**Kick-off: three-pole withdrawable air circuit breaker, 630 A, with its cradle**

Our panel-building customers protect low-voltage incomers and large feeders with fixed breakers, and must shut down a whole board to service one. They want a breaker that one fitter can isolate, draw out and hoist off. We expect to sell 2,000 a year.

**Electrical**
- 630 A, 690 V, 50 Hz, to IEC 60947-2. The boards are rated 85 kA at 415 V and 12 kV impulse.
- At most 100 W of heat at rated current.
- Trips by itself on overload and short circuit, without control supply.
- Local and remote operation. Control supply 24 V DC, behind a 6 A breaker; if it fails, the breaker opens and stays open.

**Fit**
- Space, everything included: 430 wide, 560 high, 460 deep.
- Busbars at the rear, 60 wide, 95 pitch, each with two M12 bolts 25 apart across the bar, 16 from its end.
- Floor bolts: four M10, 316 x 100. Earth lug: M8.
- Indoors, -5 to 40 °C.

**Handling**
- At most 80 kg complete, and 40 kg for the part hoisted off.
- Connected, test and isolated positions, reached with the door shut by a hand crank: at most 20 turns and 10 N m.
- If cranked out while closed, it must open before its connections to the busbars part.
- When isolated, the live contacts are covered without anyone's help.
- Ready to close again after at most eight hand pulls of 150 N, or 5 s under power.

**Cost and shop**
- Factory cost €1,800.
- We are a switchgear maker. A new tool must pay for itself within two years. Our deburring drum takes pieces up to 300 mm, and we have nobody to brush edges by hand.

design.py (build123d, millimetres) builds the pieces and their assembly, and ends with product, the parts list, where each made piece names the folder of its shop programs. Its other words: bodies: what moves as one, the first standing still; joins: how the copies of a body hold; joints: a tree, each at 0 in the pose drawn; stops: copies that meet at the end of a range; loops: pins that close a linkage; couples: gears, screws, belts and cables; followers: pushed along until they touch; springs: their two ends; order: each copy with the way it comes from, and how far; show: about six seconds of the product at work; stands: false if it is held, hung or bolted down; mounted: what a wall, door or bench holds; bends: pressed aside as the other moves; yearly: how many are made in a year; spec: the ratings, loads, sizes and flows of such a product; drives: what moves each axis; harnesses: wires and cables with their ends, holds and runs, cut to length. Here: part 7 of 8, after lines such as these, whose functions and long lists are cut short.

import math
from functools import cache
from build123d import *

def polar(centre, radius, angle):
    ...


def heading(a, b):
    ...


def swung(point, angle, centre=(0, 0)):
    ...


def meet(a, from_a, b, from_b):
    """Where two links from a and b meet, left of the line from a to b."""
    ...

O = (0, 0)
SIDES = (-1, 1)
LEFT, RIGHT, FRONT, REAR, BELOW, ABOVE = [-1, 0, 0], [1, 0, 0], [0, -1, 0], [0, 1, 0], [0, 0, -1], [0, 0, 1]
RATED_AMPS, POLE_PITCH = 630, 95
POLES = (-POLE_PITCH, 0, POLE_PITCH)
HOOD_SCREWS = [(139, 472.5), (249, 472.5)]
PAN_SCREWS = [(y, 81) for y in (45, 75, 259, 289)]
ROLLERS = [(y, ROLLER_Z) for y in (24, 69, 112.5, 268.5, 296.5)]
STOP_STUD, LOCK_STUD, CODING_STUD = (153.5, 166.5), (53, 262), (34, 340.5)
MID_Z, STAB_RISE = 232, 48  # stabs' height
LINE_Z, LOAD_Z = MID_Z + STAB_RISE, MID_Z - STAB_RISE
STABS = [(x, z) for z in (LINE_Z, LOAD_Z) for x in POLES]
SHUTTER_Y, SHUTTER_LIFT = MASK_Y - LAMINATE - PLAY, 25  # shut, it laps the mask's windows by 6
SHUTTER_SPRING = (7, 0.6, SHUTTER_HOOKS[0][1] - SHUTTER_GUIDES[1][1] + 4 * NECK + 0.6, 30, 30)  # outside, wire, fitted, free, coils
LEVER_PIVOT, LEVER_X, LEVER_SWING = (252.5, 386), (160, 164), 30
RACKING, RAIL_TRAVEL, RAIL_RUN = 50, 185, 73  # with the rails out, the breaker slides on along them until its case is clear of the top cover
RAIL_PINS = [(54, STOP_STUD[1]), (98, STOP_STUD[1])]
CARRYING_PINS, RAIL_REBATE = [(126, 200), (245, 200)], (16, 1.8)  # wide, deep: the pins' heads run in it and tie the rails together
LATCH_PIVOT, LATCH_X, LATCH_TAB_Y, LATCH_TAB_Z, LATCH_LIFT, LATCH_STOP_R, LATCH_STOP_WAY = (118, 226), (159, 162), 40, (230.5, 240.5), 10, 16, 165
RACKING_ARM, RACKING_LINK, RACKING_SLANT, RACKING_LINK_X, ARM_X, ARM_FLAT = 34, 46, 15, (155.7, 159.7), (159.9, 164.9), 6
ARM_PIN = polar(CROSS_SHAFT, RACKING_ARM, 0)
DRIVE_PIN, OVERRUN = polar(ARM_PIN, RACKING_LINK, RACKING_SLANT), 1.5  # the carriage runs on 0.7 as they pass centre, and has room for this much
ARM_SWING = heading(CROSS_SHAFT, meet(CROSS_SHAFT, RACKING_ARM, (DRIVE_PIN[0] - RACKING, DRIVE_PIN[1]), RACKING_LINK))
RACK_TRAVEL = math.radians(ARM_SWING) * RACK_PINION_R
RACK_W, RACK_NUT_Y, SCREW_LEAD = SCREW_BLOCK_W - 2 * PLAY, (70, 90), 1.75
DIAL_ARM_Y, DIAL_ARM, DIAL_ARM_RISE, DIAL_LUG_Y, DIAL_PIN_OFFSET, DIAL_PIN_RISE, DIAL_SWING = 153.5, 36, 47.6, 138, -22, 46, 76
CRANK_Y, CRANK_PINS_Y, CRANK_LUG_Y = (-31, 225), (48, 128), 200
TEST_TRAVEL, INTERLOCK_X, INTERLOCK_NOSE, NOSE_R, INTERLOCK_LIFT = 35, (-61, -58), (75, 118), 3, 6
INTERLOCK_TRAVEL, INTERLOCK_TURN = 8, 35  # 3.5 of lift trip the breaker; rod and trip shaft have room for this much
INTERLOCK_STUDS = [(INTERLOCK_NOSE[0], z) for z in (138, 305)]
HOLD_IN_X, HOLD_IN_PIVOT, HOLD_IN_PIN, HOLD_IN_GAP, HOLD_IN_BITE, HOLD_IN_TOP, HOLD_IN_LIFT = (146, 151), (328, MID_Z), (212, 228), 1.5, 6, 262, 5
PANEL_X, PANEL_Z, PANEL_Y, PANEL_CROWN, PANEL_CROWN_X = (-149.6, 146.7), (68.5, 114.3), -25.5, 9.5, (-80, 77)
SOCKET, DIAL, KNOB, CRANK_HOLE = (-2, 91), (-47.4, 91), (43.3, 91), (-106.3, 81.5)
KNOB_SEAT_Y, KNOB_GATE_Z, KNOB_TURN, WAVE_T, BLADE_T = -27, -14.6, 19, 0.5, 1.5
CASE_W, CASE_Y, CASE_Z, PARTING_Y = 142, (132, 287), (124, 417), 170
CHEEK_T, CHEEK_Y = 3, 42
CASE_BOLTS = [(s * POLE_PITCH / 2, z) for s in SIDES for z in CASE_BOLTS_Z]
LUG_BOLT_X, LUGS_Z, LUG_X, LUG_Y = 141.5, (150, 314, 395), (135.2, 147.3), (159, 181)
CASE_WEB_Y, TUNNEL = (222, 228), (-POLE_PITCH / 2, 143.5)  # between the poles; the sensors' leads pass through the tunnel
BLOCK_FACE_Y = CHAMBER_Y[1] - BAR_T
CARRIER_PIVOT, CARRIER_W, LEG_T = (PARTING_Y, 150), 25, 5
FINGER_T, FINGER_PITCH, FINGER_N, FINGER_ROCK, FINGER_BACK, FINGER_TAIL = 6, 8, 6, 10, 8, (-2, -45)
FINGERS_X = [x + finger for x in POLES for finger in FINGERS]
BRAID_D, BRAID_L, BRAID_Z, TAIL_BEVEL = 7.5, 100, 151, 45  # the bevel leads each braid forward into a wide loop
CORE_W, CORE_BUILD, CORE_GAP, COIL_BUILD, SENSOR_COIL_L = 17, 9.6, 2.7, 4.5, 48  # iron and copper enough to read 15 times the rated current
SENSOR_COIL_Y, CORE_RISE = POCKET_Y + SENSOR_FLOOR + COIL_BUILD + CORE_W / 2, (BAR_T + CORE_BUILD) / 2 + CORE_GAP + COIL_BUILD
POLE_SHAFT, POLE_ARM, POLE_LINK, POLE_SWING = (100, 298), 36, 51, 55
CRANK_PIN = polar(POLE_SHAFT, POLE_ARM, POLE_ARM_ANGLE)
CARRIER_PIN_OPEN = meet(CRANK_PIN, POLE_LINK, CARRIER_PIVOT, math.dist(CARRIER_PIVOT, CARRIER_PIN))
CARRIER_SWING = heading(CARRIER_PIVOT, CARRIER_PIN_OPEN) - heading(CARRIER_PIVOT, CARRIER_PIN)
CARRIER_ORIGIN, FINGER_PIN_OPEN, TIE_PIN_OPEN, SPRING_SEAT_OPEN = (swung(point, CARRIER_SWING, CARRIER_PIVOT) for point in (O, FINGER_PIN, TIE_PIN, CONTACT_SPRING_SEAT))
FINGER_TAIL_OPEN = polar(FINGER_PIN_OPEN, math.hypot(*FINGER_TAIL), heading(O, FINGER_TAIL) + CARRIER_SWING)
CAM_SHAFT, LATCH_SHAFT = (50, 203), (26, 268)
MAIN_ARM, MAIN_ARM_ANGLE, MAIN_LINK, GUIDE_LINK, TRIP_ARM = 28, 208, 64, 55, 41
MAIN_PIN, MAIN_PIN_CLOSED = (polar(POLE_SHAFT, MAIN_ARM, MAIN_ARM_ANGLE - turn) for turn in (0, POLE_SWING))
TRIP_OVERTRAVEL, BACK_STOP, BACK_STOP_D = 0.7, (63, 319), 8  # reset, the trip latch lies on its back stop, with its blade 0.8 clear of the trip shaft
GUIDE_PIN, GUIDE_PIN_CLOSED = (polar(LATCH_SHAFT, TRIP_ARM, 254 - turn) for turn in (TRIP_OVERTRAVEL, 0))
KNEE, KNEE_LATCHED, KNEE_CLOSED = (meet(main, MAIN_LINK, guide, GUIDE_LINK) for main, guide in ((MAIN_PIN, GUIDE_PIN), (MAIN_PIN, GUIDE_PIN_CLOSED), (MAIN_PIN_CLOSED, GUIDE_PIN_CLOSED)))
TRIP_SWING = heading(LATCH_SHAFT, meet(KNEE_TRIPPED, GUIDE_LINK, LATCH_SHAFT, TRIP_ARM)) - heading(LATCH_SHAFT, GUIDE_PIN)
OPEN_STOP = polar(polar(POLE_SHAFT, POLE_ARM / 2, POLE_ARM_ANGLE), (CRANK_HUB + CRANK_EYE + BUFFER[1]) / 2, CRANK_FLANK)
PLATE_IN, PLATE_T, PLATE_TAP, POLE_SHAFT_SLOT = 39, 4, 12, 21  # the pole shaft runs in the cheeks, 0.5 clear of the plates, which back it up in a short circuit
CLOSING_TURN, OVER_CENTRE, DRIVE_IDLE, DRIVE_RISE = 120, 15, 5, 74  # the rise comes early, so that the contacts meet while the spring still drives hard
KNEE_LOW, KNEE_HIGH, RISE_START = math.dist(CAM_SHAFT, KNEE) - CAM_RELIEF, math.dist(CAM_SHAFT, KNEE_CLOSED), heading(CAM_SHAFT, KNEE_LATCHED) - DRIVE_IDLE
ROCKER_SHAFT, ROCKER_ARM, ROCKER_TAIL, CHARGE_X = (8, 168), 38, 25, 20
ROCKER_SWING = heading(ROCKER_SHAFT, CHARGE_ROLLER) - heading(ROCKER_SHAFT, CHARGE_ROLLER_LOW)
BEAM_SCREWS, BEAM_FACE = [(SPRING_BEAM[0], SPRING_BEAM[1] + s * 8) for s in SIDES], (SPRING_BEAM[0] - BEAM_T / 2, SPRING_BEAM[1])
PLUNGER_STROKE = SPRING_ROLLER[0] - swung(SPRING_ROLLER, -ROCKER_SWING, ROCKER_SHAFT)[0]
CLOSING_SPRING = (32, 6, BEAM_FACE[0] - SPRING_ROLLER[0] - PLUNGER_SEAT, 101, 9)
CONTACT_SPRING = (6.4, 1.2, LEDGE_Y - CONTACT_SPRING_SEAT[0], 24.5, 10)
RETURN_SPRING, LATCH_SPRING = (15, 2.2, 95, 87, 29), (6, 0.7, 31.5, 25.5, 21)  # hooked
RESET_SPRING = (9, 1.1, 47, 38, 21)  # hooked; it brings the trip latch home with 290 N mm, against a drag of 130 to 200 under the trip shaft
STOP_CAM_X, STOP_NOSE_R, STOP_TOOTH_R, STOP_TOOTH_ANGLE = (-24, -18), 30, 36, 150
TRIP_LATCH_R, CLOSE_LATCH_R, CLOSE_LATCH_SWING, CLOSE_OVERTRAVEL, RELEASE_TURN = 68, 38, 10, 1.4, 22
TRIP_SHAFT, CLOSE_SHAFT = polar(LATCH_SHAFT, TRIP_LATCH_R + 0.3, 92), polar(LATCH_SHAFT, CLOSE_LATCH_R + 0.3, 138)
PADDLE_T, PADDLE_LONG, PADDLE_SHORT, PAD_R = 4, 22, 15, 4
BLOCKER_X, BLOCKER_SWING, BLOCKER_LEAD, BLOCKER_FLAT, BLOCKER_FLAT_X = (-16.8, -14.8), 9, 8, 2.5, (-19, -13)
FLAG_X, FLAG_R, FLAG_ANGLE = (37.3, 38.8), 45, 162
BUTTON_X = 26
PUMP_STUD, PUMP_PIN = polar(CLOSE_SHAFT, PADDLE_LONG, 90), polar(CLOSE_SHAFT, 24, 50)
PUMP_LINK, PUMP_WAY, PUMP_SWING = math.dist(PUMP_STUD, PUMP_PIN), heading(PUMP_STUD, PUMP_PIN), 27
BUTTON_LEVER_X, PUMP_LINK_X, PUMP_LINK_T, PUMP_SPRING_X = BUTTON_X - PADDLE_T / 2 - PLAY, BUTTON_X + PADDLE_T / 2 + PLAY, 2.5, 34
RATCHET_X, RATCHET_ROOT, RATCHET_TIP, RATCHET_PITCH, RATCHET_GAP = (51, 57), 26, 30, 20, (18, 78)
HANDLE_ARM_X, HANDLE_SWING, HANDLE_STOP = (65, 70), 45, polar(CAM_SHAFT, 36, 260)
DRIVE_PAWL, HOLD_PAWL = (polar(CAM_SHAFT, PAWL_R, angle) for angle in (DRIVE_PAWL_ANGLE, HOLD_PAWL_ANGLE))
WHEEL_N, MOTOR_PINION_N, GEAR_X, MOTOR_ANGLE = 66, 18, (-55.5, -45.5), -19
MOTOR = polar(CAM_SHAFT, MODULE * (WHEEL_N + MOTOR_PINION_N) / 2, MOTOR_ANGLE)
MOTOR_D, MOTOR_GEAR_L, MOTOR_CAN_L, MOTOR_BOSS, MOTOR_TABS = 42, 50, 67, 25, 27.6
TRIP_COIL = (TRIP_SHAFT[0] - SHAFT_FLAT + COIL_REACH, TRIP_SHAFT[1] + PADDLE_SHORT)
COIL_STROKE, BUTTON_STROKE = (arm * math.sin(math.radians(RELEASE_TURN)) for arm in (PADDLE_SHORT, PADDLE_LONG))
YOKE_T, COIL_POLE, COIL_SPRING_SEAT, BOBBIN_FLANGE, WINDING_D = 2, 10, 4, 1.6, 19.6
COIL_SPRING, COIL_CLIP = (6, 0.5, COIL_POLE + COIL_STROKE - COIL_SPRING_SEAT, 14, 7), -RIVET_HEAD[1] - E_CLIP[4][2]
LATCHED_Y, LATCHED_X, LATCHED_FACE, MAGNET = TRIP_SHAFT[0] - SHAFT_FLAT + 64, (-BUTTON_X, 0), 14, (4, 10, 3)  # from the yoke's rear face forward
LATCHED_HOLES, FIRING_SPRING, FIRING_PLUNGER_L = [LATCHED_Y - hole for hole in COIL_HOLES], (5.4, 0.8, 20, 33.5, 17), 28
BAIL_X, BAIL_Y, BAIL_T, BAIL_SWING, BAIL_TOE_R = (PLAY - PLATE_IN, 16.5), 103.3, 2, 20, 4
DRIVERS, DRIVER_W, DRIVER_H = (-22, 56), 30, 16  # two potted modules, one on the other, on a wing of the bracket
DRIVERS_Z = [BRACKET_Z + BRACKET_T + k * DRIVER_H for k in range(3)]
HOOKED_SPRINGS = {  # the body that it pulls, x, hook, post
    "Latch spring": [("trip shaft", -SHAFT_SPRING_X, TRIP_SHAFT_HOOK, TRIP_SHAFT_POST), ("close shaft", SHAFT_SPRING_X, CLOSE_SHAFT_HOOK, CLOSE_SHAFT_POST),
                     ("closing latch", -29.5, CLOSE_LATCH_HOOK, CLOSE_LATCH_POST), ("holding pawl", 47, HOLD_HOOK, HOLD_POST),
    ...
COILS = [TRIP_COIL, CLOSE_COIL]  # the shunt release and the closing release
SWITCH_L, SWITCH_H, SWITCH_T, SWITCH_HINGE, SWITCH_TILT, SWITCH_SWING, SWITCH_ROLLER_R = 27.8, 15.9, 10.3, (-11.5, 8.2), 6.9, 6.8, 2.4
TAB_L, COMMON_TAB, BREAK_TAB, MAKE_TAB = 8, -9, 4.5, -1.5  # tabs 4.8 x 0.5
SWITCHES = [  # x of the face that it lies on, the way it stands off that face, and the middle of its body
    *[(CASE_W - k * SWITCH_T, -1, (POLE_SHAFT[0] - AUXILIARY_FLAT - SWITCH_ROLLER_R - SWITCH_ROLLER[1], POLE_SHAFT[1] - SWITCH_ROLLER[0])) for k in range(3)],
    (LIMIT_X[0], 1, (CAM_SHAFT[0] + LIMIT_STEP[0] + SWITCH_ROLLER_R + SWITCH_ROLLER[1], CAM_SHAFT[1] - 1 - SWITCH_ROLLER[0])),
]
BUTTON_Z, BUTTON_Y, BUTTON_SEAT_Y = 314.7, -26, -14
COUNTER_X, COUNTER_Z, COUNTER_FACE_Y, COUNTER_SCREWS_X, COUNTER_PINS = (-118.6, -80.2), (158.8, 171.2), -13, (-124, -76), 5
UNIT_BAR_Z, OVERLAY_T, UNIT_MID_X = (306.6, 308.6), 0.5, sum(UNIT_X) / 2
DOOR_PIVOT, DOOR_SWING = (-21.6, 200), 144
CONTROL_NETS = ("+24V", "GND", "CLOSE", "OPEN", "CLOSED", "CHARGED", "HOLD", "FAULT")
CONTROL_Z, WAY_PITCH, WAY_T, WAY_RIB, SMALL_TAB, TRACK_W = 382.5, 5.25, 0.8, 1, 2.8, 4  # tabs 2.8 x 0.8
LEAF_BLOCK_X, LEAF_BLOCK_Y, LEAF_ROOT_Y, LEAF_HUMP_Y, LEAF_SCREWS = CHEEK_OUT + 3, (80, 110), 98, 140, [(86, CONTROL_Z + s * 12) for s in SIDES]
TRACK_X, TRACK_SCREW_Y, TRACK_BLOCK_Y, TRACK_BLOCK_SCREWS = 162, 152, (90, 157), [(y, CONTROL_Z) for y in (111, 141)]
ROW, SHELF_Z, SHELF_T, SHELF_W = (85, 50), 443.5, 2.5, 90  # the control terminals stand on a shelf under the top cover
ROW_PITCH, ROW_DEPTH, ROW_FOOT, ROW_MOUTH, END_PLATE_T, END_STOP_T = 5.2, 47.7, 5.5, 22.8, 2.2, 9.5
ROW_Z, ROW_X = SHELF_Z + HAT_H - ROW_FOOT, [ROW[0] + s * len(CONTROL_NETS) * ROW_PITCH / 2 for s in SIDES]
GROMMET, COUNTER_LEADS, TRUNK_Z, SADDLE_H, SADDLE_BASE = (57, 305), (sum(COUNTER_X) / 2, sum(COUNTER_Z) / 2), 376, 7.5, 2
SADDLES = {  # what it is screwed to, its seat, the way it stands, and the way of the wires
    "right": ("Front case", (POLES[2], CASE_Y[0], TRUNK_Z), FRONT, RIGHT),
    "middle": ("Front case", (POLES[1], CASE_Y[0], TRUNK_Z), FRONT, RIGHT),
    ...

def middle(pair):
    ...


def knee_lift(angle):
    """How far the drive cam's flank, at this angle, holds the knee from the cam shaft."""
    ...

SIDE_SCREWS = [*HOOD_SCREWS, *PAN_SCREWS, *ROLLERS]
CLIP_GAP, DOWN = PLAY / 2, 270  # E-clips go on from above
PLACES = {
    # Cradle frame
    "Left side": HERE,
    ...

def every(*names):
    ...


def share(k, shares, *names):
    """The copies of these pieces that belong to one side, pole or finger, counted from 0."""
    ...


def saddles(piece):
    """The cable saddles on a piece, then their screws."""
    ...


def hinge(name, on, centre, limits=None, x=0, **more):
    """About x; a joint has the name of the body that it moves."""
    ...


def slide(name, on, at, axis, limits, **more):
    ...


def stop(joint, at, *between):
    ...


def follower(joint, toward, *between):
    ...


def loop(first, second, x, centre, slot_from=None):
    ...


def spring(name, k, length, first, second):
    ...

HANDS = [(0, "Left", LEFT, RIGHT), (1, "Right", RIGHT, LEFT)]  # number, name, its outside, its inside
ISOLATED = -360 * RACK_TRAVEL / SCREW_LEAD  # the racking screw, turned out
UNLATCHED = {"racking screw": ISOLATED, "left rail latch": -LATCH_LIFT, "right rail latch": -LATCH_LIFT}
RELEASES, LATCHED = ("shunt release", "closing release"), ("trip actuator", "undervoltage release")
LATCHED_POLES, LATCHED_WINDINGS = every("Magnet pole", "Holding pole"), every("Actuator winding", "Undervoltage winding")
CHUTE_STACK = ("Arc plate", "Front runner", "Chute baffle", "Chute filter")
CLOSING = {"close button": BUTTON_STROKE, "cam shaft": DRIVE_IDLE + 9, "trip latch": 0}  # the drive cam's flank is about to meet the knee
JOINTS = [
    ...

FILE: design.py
    slide("crank", "cradle", [CRANK_HOLE[0], 0, CRANK_HOLE[1]], FRONT, [0, CRANK_Y[1] - PANEL_Y], comes_out=True),
    hinge("crank arm", "crank", (CRANK_PINS_Y[0], CRANK_HOLE[1]), [0, 90], CRANK_HOLE[0], axis=ABOVE, after={"crank": CRANK_Y[1] - PANEL_Y}, holds_by="hand"),
    hinge("crank shank", "crank arm", (CRANK_PINS_Y[1], CRANK_HOLE[1]), [-90, 0], CRANK_HOLE[0], axis=ABOVE, after={"crank": CRANK_Y[1] - PANEL_Y}, holds_by="hand"),
    slide("carriage", "cradle", [0, *STOP_STUD], REAR, [-RACKING, OVERRUN]),
    *[hinge(f"{hand} racking link", "carriage", DRIVE_PIN, x=s * middle(RACKING_LINK_X)) for s, hand in zip(SIDES, ("left", "right"))],
    *[hinge(f"{hand} hold-in hook", "cradle", HOLD_IN_PIVOT, [-HOLD_IN_LIFT, 0], s * middle(HOLD_IN_X)) for s, hand in zip(SIDES, ("left", "right"))],
    *[hinge(f"{hand} rail latch", "carriage", LATCH_PIVOT, [-LATCH_LIFT, 0], s * middle(LATCH_X), after={"racking screw": ISOLATED}, holds_by="hand") for s, hand in zip(SIDES, ("left", "right"))],
    *[hinge(f"{hand} shutter lever", "cradle", LEVER_PIVOT, [-LEVER_SWING, 0], s * middle(LEVER_X)) for s, hand in zip(SIDES, ("left", "right"))],
    slide("shutter", "cradle", [0, SHUTTER_Y, MID_Z], ABOVE, [-SHUTTER_LIFT, 0]),
    slide("rails", "carriage", [0, *RAIL_PINS[1]], REAR, [-RAIL_TRAVEL, 0], after=UNLATCHED),
    slide("breaker", "rails", [0, *CARRYING_PINS[0]], REAR, [-RAIL_RUN, 0], after={**UNLATCHED, "rails": -RAIL_TRAVEL}, lifts_off=True),
    hinge("cam shaft", "breaker", CAM_SHAFT, after={"close button": BUTTON_STROKE}),
    hinge("motor shaft", "breaker", MOTOR, x=-PLATE_IN),
    hinge("handle", "breaker", CAM_SHAFT, [0, HANDLE_SWING], middle(HANDLE_ARM_X)),
    hinge("holding pawl", "breaker", HOLD_PAWL, [-20, 0], middle(RATCHET_X)),
    hinge("driving pawl", "handle", DRIVE_PAWL, [-20, 0], middle(RATCHET_X)),
    hinge("rocker", "breaker", ROCKER_SHAFT, [-ROCKER_SWING, 1.5]),
    slide("spring plunger", "breaker", [CHARGE_X, BEAM_FACE[0] - 50, BEAM_FACE[1]], FRONT, [-0.6, PLUNGER_STROKE]),
    hinge("spring flag", "breaker", LATCH_SHAFT, [-1, 20], middle(FLAG_X), holds_by=every("Spring flag", "Rocker roller pin")),
    hinge("closing latch", "breaker", LATCH_SHAFT, [-CLOSE_LATCH_SWING, CLOSE_OVERTRAVEL], middle(STOP_CAM_X)),
    hinge("close shaft", "breaker", CLOSE_SHAFT, [-RELEASE_TURN, 0]),
    hinge("button lever", "breaker", CLOSE_SHAFT, [-RELEASE_TURN, 0], BUTTON_LEVER_X - PADDLE_T / 2),
    hinge("anti-pump link", "button lever", PUMP_STUD, [-PUMP_SWING, 0], PUMP_LINK_X + PUMP_LINK_T / 2),
    hinge("close blocker", "breaker", LATCH_SHAFT, [0, BLOCKER_SWING], middle(BLOCKER_X)),
    slide("close button", "breaker", [BUTTON_X, BUTTON_SEAT_Y, BUTTON_Z], REAR, [0, BUTTON_STROKE], holds_by="hand"),
    hinge("trip latch", "breaker", LATCH_SHAFT, [0, TRIP_SWING], after={"open button": BUTTON_STROKE, "pole shaft": 0}),
    hinge("trip shaft", "breaker", TRIP_SHAFT, [0, INTERLOCK_TURN]),
    slide("interlock rod", "breaker", [middle(INTERLOCK_X), *INTERLOCK_STUDS[0]], ABOVE, [0, INTERLOCK_TRAVEL]),
    slide("open button", "breaker", [-BUTTON_X, BUTTON_SEAT_Y, BUTTON_Z], REAR, [0, BUTTON_STROKE], holds_by="hand"),
    *[slide(name, "breaker", [BUTTON_X, *centre], FRONT, [0, COIL_STROKE]) for name, centre in zip(RELEASES, COILS)],
    slide("trip actuator", "breaker", [LATCHED_X[0], LATCHED_Y, TRIP_COIL[1]], FRONT, [0, COIL_STROKE], after={**CLOSING, "pole shaft": -POLE_SWING}),
    slide("undervoltage release", "breaker", [LATCHED_X[1], LATCHED_Y, TRIP_COIL[1]], FRONT, [0, COIL_STROKE]),
    hinge("reset bail", "breaker", OPEN_STOP, [0, BAIL_SWING], middle(BAIL_X)),
    hinge("guide links", "trip latch", GUIDE_PIN),
    hinge("main links", "guide links", KNEE),
    hinge("pole shaft", "breaker", POLE_SHAFT, [-POLE_SWING, 0], after=CLOSING),
    hinge("position flag", "breaker", LATCH_SHAFT, x=-middle(FLAG_X)),
    hinge("settings door", "breaker", DOOR_PIVOT, [0, DOOR_SWING], UNIT_MID_X, holds_by=["Door ring-1", "Settings door-1"]),

    *[hinge(f"switch {k + 1}", "breaker", (y - way * SWITCH_HINGE[1], z + SWITCH_HINGE[0]), [0, SWITCH_SWING], x + way * SWITCH_T / 2, axis=[-way, 0, 0])
      for k, (x, way, (y, z)) in enumerate(SWITCHES)],
    *[hinge(f"pole links {k + 1}", "pole shaft", CRANK_PIN, x=x) for k, x in enumerate(POLES)],
    *[hinge(f"carrier {k + 1}", "breaker", CARRIER_PIVOT, [-CARRIER_SWING, 0], x) for k, x in enumerate(POLES)],
    *[hinge(f"finger {k + 1}", f"carrier {k // FINGER_N + 1}", FINGER_PIN_OPEN, [0, FINGER_ROCK], x) for k, x in enumerate(FINGERS_X)],
]

STOPS = [
    *[stop("carriage", at, "Carriage-1", "Stop stud-1") for at in (-RACKING, OVERRUN)],
    stop("rack", 0, "Rack-1", "Screw block-1"),
    stop("rails", 0, "Left rail-1", "Rail pin-1"),
    stop("rails", -RAIL_TRAVEL, "Left rail-1", "Rail pin-2"),
    *[stop("breaker", at, "Carrying pin-1", "Left rail-1") for at in (-RAIL_RUN, 0)],
    *[stop(f"{hand.lower()} rail latch", at, f"{hand} rail latch-1", f"Latch stop-{k + 1}") for k, hand, _, _ in HANDS for at in (-LATCH_LIFT, 0)],
    *[stop("socket lock", at, "Lock blade-1", "Racking panel-1") for at in (-KNOB_TURN, 0)],
    *[stop("handle", at, "Handle arm-1", "Handle stop-1") for at in (0, HANDLE_SWING)],
    stop("open button", 0, "Open button-1", "Front cover-1"),
    stop("open button", BUTTON_STROKE, "Open button-1", "Left plate-1"),
    stop("close button", 0, "Close button-1", "Front cover-1"),
    stop("close button", BUTTON_STROKE, "Close button-1", "Right plate-1"),
    stop("pole shaft", 0, "Pole crank-2", "Opening buffer-1"),
    stop("trip latch", 0, "Trip latch-1", "Back stop-1"),
    *[stop("anti-pump link", at, "Anti-pump pin-1", "Button lever-1") for at in (-PUMP_SWING, 0)],
    *[stop(name, at, f"{piece}-{k + 1}", f"Coil pole-{k + 1}") for k, name in enumerate(RELEASES) for at, piece in ((0, "Coil clip"), (COIL_STROKE, "Coil plunger"))],
    *[stop(name, at, copy, LATCHED_POLES[k] if at or k else "Pole shoe-1") for k, name in enumerate(LATCHED) for at, copy in ((0, f"Firing plunger-{k + 1}"), (COIL_STROKE, f"Firing clip-{k + 1}"))],
    stop("close blocker", BLOCKER_SWING, "Close blocker-1", "Close shaft-1"),
    *[stop("interlock rod", at, "Interlock rod-1", "Interlock stud-1") for at in (0, INTERLOCK_TRAVEL)],
]

LOOPS = [
    *[loop("cross shaft", f"{hand} racking link", s * middle(RACKING_LINK_X), ARM_PIN) for s, hand in zip(SIDES, ("left", "right"))],
    loop("main links", "pole shaft", 0, MAIN_PIN),
    loop("position flag", "pole shaft", -middle(FLAG_X), MAIN_PIN, LATCH_SHAFT),
    *[loop(f"pole links {k + 1}", f"carrier {k + 1}", x, CARRIER_PIN_OPEN) for k, x in enumerate(POLES)],
]

COUPLES = [
    {"follows": "rack", "drive": "racking screw", "ratio": -SCREW_LEAD / 360, "between": ["Rack-1", "Racking screw-1"]},
    {"follows": "cross shaft", "drive": "rack", "ratio": ARM_SWING / RACK_TRAVEL, "between": ["Rack pinion-1", "Rack-1"]},
    {"follows": "motor shaft", "drive": "cam shaft", "ratio": -WHEEL_N / MOTOR_PINION_N, "between": ["Motor pinion-1", "Motor wheel-1"]},
]

# The gear motor's 5 N m at 60 rpm, through 18 : 66 and the clutch; each release's 4200 ampere-turns across its open gap
DRIVES = [
    {"joint": "cam shaft", "by": ["Motor-1", "Motor shaft-1"], "rated": 17, "peak": 17, "speed": 98, "brake": False},
    *[{"joint": name, "by": share(k, 2, "Coil winding", "Coil plunger"), "rated": 20, "peak": 20, "speed": 280, "brake": False} for k, name in enumerate(RELEASES)],
]

BENDS = [[leaf, track] for leaf, track in zip(every("Control leaf"), every("Control track"))]

FOLLOWERS = [
    follower("position dial", -1, "Dial rod-1", "Dial pin-1"),
    *[{"joint": f"{hand.lower()} hold-in hook", "between": share(k, 2, "Hold-in pin", "Racking link"), "pushed": True} for k, hand, _, _ in HANDS],
    follower("left shutter lever", -1, "Shutter lever-1", "Left cheek-1"),
    follower("right shutter lever", -1, "Shutter lever-2", "Right cheek-1"),
    follower("shutter", -1, "Shutter-1", "Shutter lever-1"),
    follower("close blocker", 1, "Close blocker-1", "Main pin-1", "Close shaft-1"),
    follower("interlock rod", -1, "Interlock rod-1", "Interlock cam-1"),
    follower("trip shaft", -1, "Trip flap-1", "Open button-1", "Coil rod-1", *every("Firing rod"), "Interlock rod-1"),
    follower("reset bail", -1, "Reset bail-1", "Reset cup-1"),
    follower("closing latch", 1, "Closing latch-1", "Stop cam-1"),
    follower("rocker", -1, "Cam roller-2", "Charge cam-1"),
    follower("spring plunger", 1, "Spring plunger-1", "Cam roller-3"),
    {"joint": "spring flag", "between": every("Spring flag", "Rocker roller pin"), "pushed": True},
    follower("button lever", 1, "Anti-pump stud-1", "Close button-1"),
    follower("close shaft", 1, "Close paddle-1", "Anti-pump pin-1", "Coil rod-2"),
    follower("anti-pump link", 1, "Anti-pump pin-1", "Spring flag-1", "Close paddle-1"),
    follower("holding pawl", 1, "Pawl-1", "Ratchet-1"),
    follower("driving pawl", 1, "Pawl-2", "Ratchet-1"),
    *[follower(f"switch {k + 1}", -1, f"Switch lever-{k + 1}", shaft) for k, shaft in enumerate(3 * every("Pole shaft") + every("Cam shaft"))],
    *[follower(f"finger {k + 1}", -1, f"Finger tip-{k + 1}", *share(k // FINGER_N, 3, "Fixed contact", "Arcing contact", "Arc runner")) for k in range(len(FINGERS_X))],
]

SPRINGS = [
    *[spring("Shutter spring", k, SHUTTER_SPRING[2], "cradle", "shutter") for k in range(2)],
    spring("Closing spring", 0, CLOSING_SPRING[2], "breaker", "spring plunger"),
    *[spring("Coil spring", k, COIL_SPRING[2], "breaker", name) for k, name in enumerate(RELEASES)],
    *[spring("Firing spring", k, FIRING_SPRING[2], "breaker", name) for k, name in enumerate(LATCHED)],
    *[spring(name, k, fitted, "handle" if body == "driving pawl" else "breaker", body)
      for name, fitted in (("Latch spring", LATCH_SPRING[2]), ("Reset spring", RESET_SPRING[2]), ("Return spring", RETURN_SPRING[2])) for k, (body, *_) in enumerate(HOOKED_SPRINGS[name])],
    *[spring("Contact spring", k, CONTACT_SPRING[2], f"carrier {k // FINGER_N + 1}", f"finger {k + 1}") for k in range(len(FINGERS_X))],
]


# ---------------------------------------------------------------- Wiring
# The switchboard supplies 24 V DC to the control terminals, behind a 6 A breaker; the cradle's harness and the sliding contacts take it to the breaker.
# Motor, 2.8 A: from +24V through the limit switch, which changes over to CHARGED when the spring has gone over centre.
# Closing release, 10 A for 40 ms: from CLOSE through the close timer and switch 2, which breaks as the poles close.
# The timer gives one pulse of 0.1 s for each command, so a command that stays on neither closes the breaker again nor heats the coil.
# Shunt release, 10 A for 40 ms: from OPEN through switch 1, which breaks as the poles open.
# Undervoltage release, 15 A for 60 ms, then 70 mA: from HOLD through the trip unit's lock-out relay and the driver.
# Counter, 40 mA, and the signal CLOSED: from +24V through switch 3.
# Trip unit, 30 mA: from +24V and from its three sensors; it pulses the trip actuator with 0.5 A.
# The same pulse sets its bistable lock-out relay, which gives the signal FAULT and drops the undervoltage release.
# That keeps the trip shaft turned against button and closing release alike, until the reset key is pressed.

def ties(*names):
    """A cable tie on each of these saddles."""
    return {name: {"tie": copy, "at": list(Vector(seat) + Vector(up) * (SADDLE_H + 3.5)), "along": way}
            for copy, (name, (_, seat, up, way)) in zip(every("Cable saddle"), SADDLES.items()) if name in names}


def wire_end(on, by, at, out, row=None, pitch=None):
    return {"on": on, "by": by, "at": at, "out": out, **({"row": row, "pitch": pitch} if row else {})}


def switch_ends(k, *tabs):
    """Receptacles on the common tab of a switch, counted from 1, and on its make or break tab."""
    place, ends = PLACES["Switch"][k - 1], {}
    for tab in ("common", *tabs):
        at, out = ((COMMON_TAB, -SWITCH_H / 2), -place.y_axis.direction) if tab == "common" else ((SWITCH_L / 2, MAKE_TAB if tab == "make" else BREAK_TAB), place.x_axis.direction)
        ends[f"{tab} {k}"] = wire_end(f"Switch-{k}", "spade 4.8", list((place * Pos(*at, SWITCH_T / 2)).position), list(out))
    return ends


def wires(size, *rows):
    return [[net, start, end, f"{size} {colour}", amps] for net, colour, amps, *pairs in rows for start, end in pairs]


def braids(pole):
    """A rope of braided copper is welded to the tail of each of a pole's fingers and to its load block"""
    ends, runs = {}, []
    for k in range(pole * FINGER_N, (pole + 1) * FINGER_N):
        finger, block = f"finger {k + 1}", f"block {k + 1}"
        ends[finger] = wire_end(f"Contact finger-{k + 1}", "weld", [FINGERS_X[k], *FINGER_TAIL_OPEN], [0, *polar(O, 1, DOWN + CARRIER_SWING - TAIL_BEVEL)])
        ends[block] = wire_end(f"Load block-{pole + 1}", "weld", [FINGERS_X[k], BLOCK_FACE_Y, BRAID_Z], FRONT)
        runs.append([finger, BRAID_L, block])
    rope = {"kind": "1x35 bare copper braid, brown, extra-flex", "d": BRAID_D, "cores": [[f"L{pole + 1}", "1", "1", "copper", RATED_AMPS / FINGER_N]]}
    return {"name": f"Braids {pole + 1}", "after": f"@load conductor {pole + 1}", "ends": ends, "runs": runs, "cables": [{**rope, "from": start, "to": end} for start, _, end in runs]}


CONTROL_WIRES = dict(zip(CONTROL_NETS, (("red", 3), ("black", 3), ("orange", 0.2), ("violet", 0.2), ("white", 0.2), ("grey", 0.2), ("turquoise", 0.2), ("yellow", 0.2))))  # colour, steady amps
HARNESSES = [
    *[braids(pole) for pole in range(len(POLES))],
    {"name": "Cradle", "after": "@arc hood",
     "ends": {"tracks": wire_end("Track block-1", "spade 2.8", [TRACK_X + WAY_T / 2, TRACK_BLOCK_Y[1], CONTROL_Z], REAR, ABOVE, WAY_PITCH),
              "row": wire_end("Control terminal-4", "ferrule", [ROW[0], ROW[1] + ROW_DEPTH / 2, ROW_Z + ROW_MOUTH], REAR, RIGHT, ROW_PITCH)},
     "holds": ties("side", "lip"),
     "runs": [["tracks", 85, [163, 192, 398], "side"], {"via": ["side", 115, [163, 100, 425], "lip"], "cover": "sleeve"}, ["lip", 70, "row"]],
     "wires": wires("0.5 mm2", *[(net, *CONTROL_WIRES[net], (f"row.{k}", f"tracks.{k}")) for k, net in enumerate(CONTROL_NETS, 1)])},
    {"name": "Breaker", "after": "Counter-1",
     "ends": {"leaves": wire_end("Leaf block-1", "spade 2.8", [CASE_W - 1, LEAF_ROOT_Y, CONTROL_Z], LEFT, ABOVE, WAY_PITCH),
              **{name: {"by": "splice", "body": "breaker", "at": [x, 121, TRUNK_Z], "along": RIGHT} for name, x in (("plus", 64), ("minus", 32))},
              **switch_ends(1, "make"), **switch_ends(2, "break"), **switch_ends(3, "make"), **switch_ends(4, "make", "break"),
              "brushes": wire_end("Motor-1", "solder", [MOTOR_GEAR_L + MOTOR_CAN_L + 6 - PLATE_IN, *MOTOR], RIGHT, REAR, MOTOR_TABS),
              **{name: wire_end(winding, "solder", [BUTTON_X, y + tags, z + WINDING_D / 2], ABOVE, REAR, 3) for name, winding, tags, (y, z) in zip(RELEASES, every("Coil winding"), (28, 18), COILS)},
              "trip actuator": wire_end(LATCHED_WINDINGS[0], "solder", [LATCHED_X[0], LATCHED_HOLES[0], TRIP_COIL[1] + WINDING_D / 2], ABOVE, REAR, 3),
              "undervoltage release": wire_end(LATCHED_WINDINGS[1], "solder", [WINDING_D / 2, LATCHED_HOLES[1] - 2, TRIP_COIL[1]], RIGHT, REAR, 2),
              **{name: wire_end(copy, "lead", [DRIVERS[0] + 9, DRIVERS[1] + DRIVER_W / 2, z + DRIVER_H / 2], REAR, RIGHT, 2.5)
                 for name, copy, z in zip(("driver", "timer"), every("Undervoltage driver", "Close timer"), DRIVERS_Z)},
              "counter": wire_end("Counter-1", "solder", [COUNTER_LEADS[0], CHEEK_Y + TAB_L, COUNTER_LEADS[1]], REAR, RIGHT, COUNTER_PINS),
              "board": {"board": "Trip unit board-1", "ref": "J2", "fitted_in_place": True}},
     "holds": ties("right", "middle", "left", "trip unit", "counter high", "counter low", "switches", "limit", "motor", "closing"),
     "runs": [["leaves", 46, "right", 33, "plus", 33, "minus", 34, "middle", 100, "left", 70, "trip unit", 105, [-106, 45, 340], "board"],
              ["trip unit", 90, [-131, 58, 360], "counter high", 115, "counter low", 60, "counter"],
              ["middle", 70, "trip actuator"],
              ["middle", 105, [10, 85, 378], [20, 56, 366], "undervoltage release"],
              ["middle", 65, "shunt release"],
              ["middle", 62, "driver"],
              ["middle", 66, "timer"],
              ["right", 110, [62, 90, TRUNK_Z], "closing", 70, [50, *GROMMET], [34, *GROMMET], "closing release"],
              ["right", 100, [122, 112, 356], [124, 80, 360], "switches"],
              *[["switches", length, end] for length, end in ((37, "make 1"), (39, "break 2"), (41, "make 3"))],
              *[["switches", 85, [CASE_W + (0.5 - k) * SWITCH_T, 46, 292], f"common {k}"] for k in (1, 2, 3)],
              ["right", 130, [128, 121, 350], "limit", 70, "motor", 65, "brushes"],
              ["limit", 95, "make 4"],
              ["limit", 90, "break 4"],
              ["motor", 42, "common 4"]],
     "wires": wires(
         "0.5 mm2",
         ("+24V", *CONTROL_WIRES["+24V"], ("leaves.1", "plus.1"), ("plus.1", "common 4.1")),
         ("+24V", "red", 0.2, ("plus.1", "common 3.1"), ("plus.1", "board.4")),
         ("GND", *CONTROL_WIRES["GND"], ("leaves.2", "minus.1"), ("minus.1", "brushes.2")),
         ("GND", "black", 0.2, *[("minus.1", f"{end}.2") for end in (*RELEASES, "driver", "timer", "counter")], ("minus.1", "board.5")),
         ("CLOSE", *CONTROL_WIRES["CLOSE"], ("leaves.3", "timer.1")),
         ("PULSE", "orange", 0.2, ("timer.3", "common 2.1")),
         ("OPEN", *CONTROL_WIRES["OPEN"], ("leaves.4", "common 1.1")),
         ("CLOSED", *CONTROL_WIRES["CLOSED"], ("leaves.5", "make 3.1"), ("make 3.1", "counter.1")),
         ("CHARGED", *CONTROL_WIRES["CHARGED"], ("leaves.6", "break 4.1")),
         ("HOLD", *CONTROL_WIRES["HOLD"], ("leaves.7", "board.1")),
         ("PERMIT", *CONTROL_WIRES["HOLD"], ("board.2", "driver.1")),
         ("FAULT", *CONTROL_WIRES["FAULT"], ("board.3", "leaves.8")),
         ("PICK", "turquoise", 1, ("driver.3", "undervoltage release.1")),
         ("CHOP", "blue", 1, ("driver.4", "undervoltage release.2")),
         ("MOTOR", "brown", 2.8, ("make 4.1", "brushes.1")),
         ("CLOSING", "orange", 0.2, ("break 2.1", "closing release.1")),
         ("OPENING", "violet", 0.2, ("make 1.1", "shunt release.1")),
         ("RAIL", "pink", 0.2, ("board.6", "trip actuator.1")),
         ("TRIP", "blue", 0.2, ("board.7", "trip actuator.2")))},
    {"name": "Sensors", "after": "@trip unit",
     "ends": {**{f"sensor {k + 1}": wire_end(f"Sensor winding-{2 * k + 1}", "lead", [x, CASE_Y[1] - 6, LOAD_Z - CORE_RISE - CORE_BUILD / 2 - COIL_BUILD], BELOW, REAR, 2)
                 for k, x in enumerate(POLES)},
              "board": {"board": "Trip unit board-1", "ref": "J1", "fitted_in_place": True}},
     "holds": {"notch": {"at": [-20, CASE_Y[1] - 4.5, TUNNEL[1]], "along": RIGHT}, "tunnel": {"at": [TUNNEL[0], CASE_WEB_Y[1] + 24, TUNNEL[1]], "along": REAR},
               **ties("sensors foot", "sensors low", "sensors high", "sensors front")},
     "runs": [["sensor 3", 130, [POLE_PITCH / 2, CASE_Y[1] - 4.5, TUNNEL[1]], "notch", 70, [TUNNEL[0], CASE_Y[1] - 10, TUNNEL[1]], "tunnel"], ["sensor 2", 30, "notch"],
              ["sensor 1", 86, [-58, CASE_Y[1] - 4.5, TUNNEL[1]], "tunnel"],
              {"via": ["tunnel", 161, *[[TUNNEL[0], y, TUNNEL[1]] for y in (CASE_WEB_Y[0], CASE_Y[0])], "sensors foot", 76, "sensors low", 125, "sensors high", 83, "sensors front"], "cover": "sleeve"},
              ["sensors front", 95, [-108, 45, 352], "board"]],
     "wires": wires("AWG24 PTFE", *[(f"CT{k + 1}{'AB'[n]}", ("brown", "black", "grey")[k] if n else "white", 0.3, (f"sensor {k + 1}.{n + 1}", f"board.{2 * k + n + 1}"))
                                    for k in range(3) for n in range(2)])},
]


# ---------------------------------------------------------------- Order of assembly

def put(way, *batches, **more):
    """A step for each batch: a list of copies, one copy, a group, or a piece's name for all its copies. The way may be a path."""
    how = {"path": way} if isinstance(way[0], list) else {"from": way, "travel": 500}
    return [{"put": batch if isinstance(batch, list) else every(batch) if batch in PLACES else [batch], **how, **more} for batch in batches]


def group(name, first, *steps):
    return {"group": name, "steps": [{"put": [first]}, *steps]}


def side_screws(k, centres):
    """The washers, then the screws, at these places of one side."""
    return [[f"{name}-{k * len(SIDE_SCREWS) + SIDE_SCREWS.index(centre) + 1}" for centre in centres] for name in ("Side washer", "Side screw")]


def clinching(name, way):
    """Nuts or bushes that are pressed in from the inside of both sides."""
    return [step for k, _, _, inside in HANDS for step in put([[20 * inside[0], 0, 0], [0, 0, 200 * way[2]]], share(k, 2, name))]


def pole_steps(k):
    n, legs, fingers = k + 1, share(k, 3, "Carrier leg"), range(k * FINGER_N + 1, (k + 1) * FINGER_N + 1)
    open_side = [0, *polar(O, 1, CARRIER_SWING)]
    return [
        group(f"line conductor {n}", f"Line block-{n}", *put(REAR, f"Stab-{n}"), *put(FRONT, f"Fixed contact-{n}", f"Arcing contact-{n}", f"Arc runner-{n}")),
        group(f"load conductor {n}", f"Load block-{n}", *put(REAR, f"Stab-{n + 3}")),
        *[group(f"tipped finger {f}", f"Contact finger-{f}", *put(REAR, f"Finger tip-{f}")) for f in fingers],
        group(f"moving contact {n}", f"Carrier-{n}", *put(open_side, share(k, 3, "Contact spring"), *[f"@tipped finger {f}" for f in fingers], f"Gas seal-{n}"), *put(FRONT, share(k, 3, "Pole link")),
              *put(LEFT, share(k, 3, "Carrier pin", "Finger pin"), legs[0]), *put(RIGHT, f"Carrier pivot-{n}", legs[1]), *put(REAR, f"@load conductor {n}")),
        *put(FRONT, f"@line conductor {n}", f"@moving contact {n}"),
        group(f"wound core {n}", f"Sensor core-{2 * n - 1}", *put(RIGHT, share(k, 3, "Sensor winding"), f"Sensor core-{2 * n}")),
        group(f"sensor {n}", f"Sensor case-{n}", *put(REAR, f"@wound core {n}"), {"put": [f"Sensor potting-{n}"], "in_place": "poured"}),
    ]


def cluster_steps(k):
    rows = [share(2 * k + n, 2 * len(STABS), "Cluster finger") for n in range(2)]
    fingers = [step for up, row in zip(SIDES, rows) for step in put([[0, 0, 2 * up], [0, -60, 0]], row[::2], row[1::2])]
    return [group(f"cluster {k + 1}", f"Cluster cage-{k + 1}", *fingers, *put(FRONT, share(k, len(STABS), "Cluster spring"))), *put(FRONT, f"@cluster {k + 1}")]


def chute_steps(k):
    walls = share(k, 3, "Chute wall")
    return [group(f"arc chute {k + 1}", walls[0], *put(RIGHT, share(k, 3, *CHUTE_STACK), walls[1]), *put(ABOVE, f"Chute lid-{k + 1}")), *put(ABOVE, f"@arc chute {k + 1}")]


def release_steps(k):
    n = k + 1
    return [group(f"coil {n}", f"Coil bobbin-{n}", {"put": [f"Coil winding-{n}"], "in_place": "wound"}), group(f"plunger {n}", f"Coil plunger-{n}", *put(FRONT, f"Coil rod-{n}")),
            group(RELEASES[k], f"Coil yoke-{n}", *put(LEFT, f"@coil {n}"), *put(REAR, f"Coil pole-{n}", f"Coil spring-{n}", f"@plunger {n}"), *put(LEFT, f"Coil clip-{n}"))]


def latched_steps(k):
    n, open_side = k + 3, (RIGHT, BELOW)[k]
    last = put(ABOVE, "Release bracket", "Release screw") if k else put(open_side, "Firing clip-4") + put(REAR, "Reset cup", "Overtravel spring", "Firing washer") + put(open_side, "Firing clip-3")
    core = [LATCHED_POLES[k]] if k else every("Magnet pole", "Latching magnet", "Pole shoe")
    return [group(f"coil {n}", f"Coil bobbin-{n}", {"put": [LATCHED_WINDINGS[k]], "in_place": "wound"}), group(f"plunger {n}", f"Firing plunger-{k + 1}", *put(FRONT, f"Firing rod-{k + 1}")),
            group(LATCHED[k], f"Coil yoke-{n}", *put(open_side, f"@coil {n}"), *put(FRONT, *core, f"Firing spring-{k + 1}", f"@plunger {n}"),
                  *put(open_side, f"Firing clip-{k + 1}"), *last)]


def cheek_steps(k, hand, outside, inside):
    controls = [*put(inside, *[share(n, 4, "Switch", "Switch lever") for n in range(4)], every("Auxiliary switch screw", "Limit switch screw")),
                group("control leaves", "Leaf block-1", *put(outside, "Control leaf")), *put(outside, "@control leaves", "Leaf block screw")] if k else []
    return [group(f"{hand} cheek", f"{hand} cheek-1", *put(outside, f"Hold-in pad-{k + 1}", share(k, 2, "Carrying pin", "Latch pin", "Lifting pin", "Earth spring"), f"Earth leaf-{k + 1}", share(k, 2, "Earth leaf screw")),
                  *put(inside, share(k, 2, "Pole shaft bush"), *saddles(f"{hand} cheek")), *controls),
            *put(outside, share(k, 2, "Cheek insert"), f"@{hand} cheek", share(k, 2, "Cheek screw"))]


def carriage_steps(k, hand, outside, inside):
    lifted_in = [[30 * inside[0], 0, 0], [0, 0, 300]]
    return [*put(outside, f"Racking link-{k + 1}", share(k, 2, "Drive pin", "Latch stud", "Latch stop")), *put(lifted_in, f"{hand} rail", share(k, 2, "Rail pin"))]


def arm_steps(k, hand, outside, inside):
    return [group(f"{hand} racking arm", f"Racking arm-{k + 1}", *put(inside, f"Arm pin-{k + 1}")), *put(outside, f"@{hand} racking arm", f"Arm washer-{k + 1}", f"Arm screw-{k + 1}")]


def hold_in_steps(k, hand, outside, inside):
    """The hook comes through the rear wall and is lifted over its pad."""
    return [*put([[0, 0, 7], [0, 70, 0], [0, 0, -7], [0, 300, 0]], f"Hold-in hook-{k + 1}"), *put(outside, share(k, 2, "Hold-in pivot", "Hold-in pin"))]


def side_steps(k, hand, outside, inside):
    fittings = [group("control tracks", "Track block-1", *put(outside, "Track block insert"), *put(inside, "Control track", "Track screw")), *put(inside, "Coding stud", "@control tracks", *saddles("Right side")),
                *put(outside, every("Side washer")[-1], every("Side screw")[-1], "Track block screw")] if k else []
    return [
        group(f"{hand} earth rail", f"{hand} earth rail-1", *put(inside, share(k, 2, "Guide nut"))),
        group(f"{hand} side", f"{hand} side-1", *put(inside, share(k, 2, "Roller stud", "Stop stud", "Lock stud", "Guide strip"), f"@{hand} earth rail", share(k, 2, "Carriage roller")),
              *put([[0, 0, 15], [60 * inside[0], 0, 0]], share(k, 2, "Roller clip")), *fittings,
              *put(outside, *side_screws(k, ROLLERS), share(k, 2, "Guide washer", "Stud washer"), share(k, 2, "Guide screw", "Stud screw"))),
        *put(outside, f"@{hand} side", *side_screws(k, PAN_SCREWS)),
        group(f"{hand} shutter lever", f"Lever stud-{k + 1}", *put(inside, f"Shutter lever-{k + 1}"), *put(ABOVE, f"Lever clip-{k + 1}")),
        *put([[0, -40, 0], [0, 0, 200]], f"@{hand} shutter lever"),
        *put(outside, f"Lever washer-{k + 1}", f"Lever screw-{k + 1}"),
    ]


MECHANISM_STEPS = [
    *[step for k in range(2) for step in release_steps(k) + latched_steps(k)],
    group("reset bail", "Reset bail-1", *put(FRONT, "Opening buffer"), *put(RIGHT, "Plate spacer"), *put(ABOVE, "Bail clip")),
    *put(LEFT, "Cam shaft bush-1", "Interlock stud"),
    *put(RIGHT, ["Rocker bush-1", "Shaft spring post-1", "Closing latch post-1", "Blocker post-1", "Opening post-1", "Back stop-1"], every("Motor", "Motor shaft"), "@reset bail"),
    *put(LEFT, "Motor screw", "Motor pinion"),
    *put(ABOVE, "Pinion clip"),
    group("spring strut", "Spring beam-1", *put(FRONT, "Spring sleeve", "Closing spring", "Spring plunger"), *put(REAR, "Strut washer", "Strut screw")),  # screwed together in a press
    group("rocker", "Rocker shaft-1", *put(RIGHT, "Rocker plate-1", every("Rocker roller pin", "Rocker eye pin"), every("Cam roller")[1:], "Rocker plate-2")),
    group("toggle", "Link pin-4", *put(RIGHT, "Guide link-1", "Main link-1", "Cam roller-1", "Main link-2", "Guide link-2"), *put(ABOVE, "Link clip-4")),
    group("trip latch", "Trip latch hub-1", *put(LEFT, "Trip latch-1"), *put(RIGHT, "Trip latch-2", "Trip latch hook"), *put(BELOW, "@toggle"), *put(LEFT, "Guide pin-1"), *put(RIGHT, "Guide pin-2")),
    group("cams", "Cam shaft-1", *put(LEFT, "Drive cam", "Left cam spacer", "Stop cam", "End cam spacer-1"), *put(RIGHT, "Right cam spacer", "Charge cam", "End cam spacer-2"),
          *put(FRONT, "@rocker"), *put([0, *polar(O, 1, 60)], "@trip latch")),
    group("latch shaft", "Latch shaft-1", *put(LEFT, "Closing latch", "Latch hook-2"), *put(RIGHT, "Close blocker", "Blocker hook"), *put(REAR, every("Latch clip")[:5]), *put(LEFT, "Position flag")),
    *put(RIGHT, "@latch shaft", "Latch spring-6", "@cams"),
    *put(REAR, "@spring strut"),  # caged, it goes in slack with the cams at their low point
    *put([[0, 14, 0], [200, 0, 0]], "Latch clip-6", "Latch clip-7"),
    *put(LEFT, share(0, 2, "Plate screw", "Latch shaft washer"), "Latch shaft screw-1"),
    group("trip shaft", "Trip shaft-1", *put(FRONT, "Trip flap", "Flap screw")),
    group("button lever", "Button lever-1", *put(RIGHT, "Anti-pump stud")),
    group("anti-pump link", "Anti-pump link-1", *put(LEFT, "Anti-pump pin")),
    group("close shaft", "Close shaft-1", *put(ABOVE, "Button lever clip"), *put(RIGHT, "@button lever", "Close paddle", "Latch hook-1", "@anti-pump link"), *put(ABOVE, "Anti-pump clip")),
    *put([[20, 0, 0], [0, -200, 0]], "@trip shaft"),
    *put(ABOVE, "@trip actuator"),
    *put(LEFT, share(2, 3, "Coil screw")),
    *put(RIGHT, "@close shaft", "Latch spring-2", "Latch spring-7", "Reset spring", "Spring flag"),
    *put([[0, -7, -7], [0, -200, 0]], "Latch spring-1"),
    *put([[0, 0, -8], [0, -200, 0]], "Latch spring-3"),
    group("right plate", "Right plate-1", *put(LEFT, ["Rocker bush-2", "Shaft spring post-2", "Anti-pump post-1", "Trip latch post-1"], "@shunt release"),
          *put(RIGHT, ["Cam shaft bush-2", "Pawl stud-1", "Handle stop-1", "Handle post-1", "Holding pawl post-1", "Grommet-1"], share(0, 3, "Coil screw"), *saddles("Right plate"))),
    *put(RIGHT, "@right plate", share(1, 2, "Plate screw", "Latch shaft washer"), "Latch shaft screw-2"),
    group("pole shaft", "Pole shaft-1", *put(LEFT, "Pole crank-2", "Pole crank-1"), *put(RIGHT, "Reset cam", "Pole crank-3")),
    *put(REAR, "@pole shaft"),
    *put([[82, 0, 0], [0, -300, 0]], "Main pin"),
    *put([[0, 9, 0], [0, 200, -80]], "Link clip-5"),
    *put([[-1.2, 0, -3], [0, 200, 0]], "@closing release"),
    *put([[0, 8, 3.5], [0, 200, -60]], "Return spring-1"),
    *put([[30, 0, 0], [0, -300, 0]], share(1, 3, "Coil screw")),
    *put(RIGHT, "Clamp bar"),
    *put(ABOVE, "@undervoltage release"),
    *put(REAR, "Bracket screw"),
    *put(ABOVE, "Undervoltage driver", "Close timer", "Module screw"),
    group("freewheel", "Motor wheel-1", *put(LEFT, every("Clutch inner ring", "Clutch outer ring"))),
    *put(LEFT, "@freewheel"),
    *put([[0, 6, 0], [200, 0, 0]], "Ratchet key"),
    *put(RIGHT, "Latch spring-4", "Ratchet", "Pawl-1", "Pawl hook-1", "Handle shim"),
    *put(ABOVE, "Pawl clip-1"),
]

HANDLE_STEPS = [
    *put([[2, 0, 0], [0, -300, 0]], "Slot guard"),
    *put(RIGHT, "Guard screw"),
    group("handle", "Handle arm-1", *put(RIGHT, every("Handle bush", "Handle hook")), *put(LEFT, ["Handle pawl stud-1", "Driving pawl post-1"], "Latch spring-5", "Pawl-2", "Pawl hook-2"), *put(ABOVE, "Pawl clip-2"),
          *put(FRONT, "Handle grip"), *put(RIGHT, "Grip pin")),
    *put(RIGHT, "@handle"),
    *put([[0, 16, 16], [200, 0, 0]], "Handle clip"),
    *put(RIGHT, "Return spring-2"),
]

TRIP_UNIT_STEPS = [
    *put(FRONT, every("Display overlay", "Settings overlay"), "Settings door", "Door ring"),
    *put(LEFT, "Door pin-1"),
    *put(RIGHT, "Door pin-2"),
    *put(REAR, every("Test key", "Key", "Reset key")),
    group("trip unit board", "Trip unit board-1", *put(FRONT, every("Display", "Setting dial"))),
    *put(REAR, "@trip unit board", "Board screw", "Trip unit lid", "Lid screw"),
]

BREAKER_STEPS = [
    *put(REAR, every("Case nut")[:len(CASE_BOLTS)]),
    *[step for k, _, outside, _ in HANDS for step in put(outside, every("Case nut")[len(CASE_BOLTS):][k * len(LUGS_Z):][:len(LUGS_Z)])],
    *[step for k in range(3) for step in pole_steps(k)],
    *put(REAR, "Block washer", "Block screw", "@sensor 1", "@sensor 2", "@sensor 3"),
    group("front case", "Front case-1", *put(REAR, "Carrier buffer")),
    *put([[0, -8, 7], [0, -70, 3], [0, -200, 0]], "@front case", turn={"at": [0, PARTING_Y, 450], "axis": LEFT, "angle": 5}),  # threaded over the links, top first
    *put(FRONT, every("Clamp insert", "Post insert"), "Case washer", every("Case bolt", "Lug bolt"), *saddles("Front case")),
    *[step for k in range(3) for step in chute_steps(k)],
    *put(ABOVE, "Chute screw"),
    group("mechanism", "Left plate-1", *MECHANISM_STEPS),
    *put(FRONT, "@mechanism"),
    *[step for k, s in enumerate(SIDES) for step in put([[0, -25, 0], [2 * s, 0, 0], [0, -300, 0]], every("Clamp screw")[k::2])],
    *put([[-62, 0, 0], [0, -300, 0]], "Link pin-2"),
    *put([[-24, 0, 0], [0, -300, 0]], ["Link pin-1", "Link pin-3"]),
    *put([[0, 0, 9], [23, 0, 0], [0, -12, 0], [0, 0, 200]], every("Link clip")[:3]),
    *put([[-13, 0, 0], [0, -300, 0]], "Interlock rod"),
    *put([[0, 0, 12], [-10, 0, 0], [0, -300, 0]], "Interlock clip"),
    *HANDLE_STEPS,
    *put([[-1, 0, -6], [-200, 0, 0]], "Bond strap"),
    *put([[-24, 0, 0], [0, -300, 0]], "Bond washer-2", "Bond screw-2"),
    *[step for hand in HANDS for step in cheek_steps(*hand)],
    *put([[24, 0, 0], [0, -42, 0], [0, 0, 300]], "Bond washer-1", "Bond screw-1"),
    group("trip unit", "Trip unit case-1", *TRIP_UNIT_STEPS),
    *put(FRONT, "@trip unit", "Trip unit screw", "Counter", "Counter screw", every("Lower post", "Upper post")),
    *put(REAR, "Back plate", "Back screw"),
    group("cover", "Front cover-1", *put(FRONT, "Rating label"), *put(REAR, every("Open button", "Close button"))),
    *put(FRONT, "@cover", "Cover screw"),
]

REAR_WALL_STEPS = [
    *put(REAR, every("Wall insert", "Terminal insert"), "Terminal", "Terminal washer", "Terminal screw"),
    group("shutter", "Shutter-1", *put(FRONT, "Shutter hook", "Shutter eye")),
    *[step for k in range(len(STABS)) for step in cluster_steps(k)],
    *put(FRONT, "Shutter mask", "@shutter", "Shutter post"),
    *put(REAR, every("Shutter screw")[1::2]),
    *put(FRONT, "Shutter spring"),
]

# The breaker is set on its rails from above; in the switchboard it is hoisted on and off them in the same way, drawn right out
ORDER = [
    {"put": ["Base pan-1"]},
    *put(FRONT, "Door catch"),
    *put(ABOVE, every("Screw block", "Interlock cam"), "Bearing plate"),
    *clinching("Pan nut", ABOVE),
    *put(FRONT, "Screw bush-1", "Racking screw"),
    *put(REAR, "Screw bush-2", "Thrust nut", "Rack", "Dial rod"),
    *clinching("Pinion bush", ABOVE),
    *put(ABOVE, "Rack pinion"),
    *put(LEFT, "Cross shaft bush-1"),
    *put(RIGHT, "Cross shaft bush-2", "Cross shaft"),
    *put(REAR, "Pinion pin"),
    *put(ABOVE, "Cross shaft clip"),
    *put([0, *polar(O, 1, 180 - DIAL_PIN_RISE)], "Dial pin"),
    *arm_steps(*HANDS[0]),
    group("carriage", "Carriage-1", *[step for hand in HANDS for step in carriage_steps(*hand)]),
    *put([[6, 0, 0], [0, 0, 300]], "@carriage"),
    *arm_steps(*HANDS[1]),
    group("breaker", "Rear case-1", *BREAKER_STEPS),
    *put([[0, 0, 14], [0, 10, 0], [0, 0, 500]], "@breaker"),
    *[step for k, hand, outside, _ in HANDS for step in put(outside, f"{hand} rail latch") + put([[0, 0, 10], [60 * outside[0], 0, 0]], share(k, 2, "Rail latch clip"))],
    group("rear wall", "Rear wall-1", *REAR_WALL_STEPS),
    *put(REAR, "@rear wall"),
    *[step for hand in HANDS for step in hold_in_steps(*hand)],
    *[step for k, _, outside, _ in HANDS for step in put([[0, -8, 0], [100 * outside[0], 0, 0]], f"Shutter guide-{k + 1}")],
    *put(REAR, every("Shutter screw")[::2]),
    *[step for hand in HANDS for step in side_steps(*hand)],
    *put(REAR, "Wall washer", "Wall screw"),
    group("earth bolt", "Earth bolt-1", *put(RIGHT, "Earth washer-1", "Earth nut-1", "Earth washer-2")),
    *put(LEFT, "@earth bolt"),
    *put([[20, 0, 0], [0, 100, 0]], "Earth nut-2"),
    group("control terminals", "Terminal shelf-1", *put(ABOVE, "Hat rail", "Hat rail screw"), *put(RIGHT, "End stop-1", *every("Control terminal"), "End plate", "End stop-2")),
    group("arc hood", "Arc hood-1", *clinching("Hood nut", BELOW), *put(FRONT, "@control terminals", "Shelf screw", *saddles("Arc hood"))),
    *put(ABOVE, "@arc hood", "Top cover"),
    *[step for k, _, outside, _ in HANDS for step in put(outside, *side_screws(k, HOOD_SCREWS))],
    group("racking panel", "Racking panel-1", *put(FRONT, "Lock knob"), *put(REAR, "Lock washer", "Lock blade", "Lock screw")),
    *put(FRONT, "Top washer", "Top screw", "@racking panel", "Panel screw", "Position dial"),
    group("crank", "Crank arm-1", *put(FRONT, "Crank grip"), *put(REAR, "Crank shank"), *put(ABOVE, every("Crank grip pin", "Crank shank pin"))),
    *put(FRONT, "@crank"),
]

# ---------------------------------------------------------------- Show

def closing(part):
    """Where cam and toggle stand when the knee's roller has climbed this part of the drive cam's flank."""
    angle = RISE_START - part * DRIVE_RISE
    knee = meet(GUIDE_PIN_CLOSED, GUIDE_LINK, CAM_SHAFT, max(knee_lift(angle), math.dist(CAM_SHAFT, KNEE_LATCHED)))
    return {"cam shaft": heading(CAM_SHAFT, knee) - angle, "trip latch": TRIP_OVERTRAVEL, "pole shaft": pole_turn(knee)}


def tripping(part):
    """The latch yields, and the roller runs down the cam's dwell."""
    knee = meet(swung(GUIDE_PIN, part * TRIP_SWING, LATCH_SHAFT), GUIDE_LINK, CAM_SHAFT, KNEE_HIGH)
    return {"trip latch": part * TRIP_SWING, "pole shaft": pole_turn(knee)}


def pole_turn(knee):
    return round(heading(POLE_SHAFT, meet(knee, MAIN_LINK, POLE_SHAFT, MAIN_ARM)) - MAIN_ARM_ANGLE, 2)
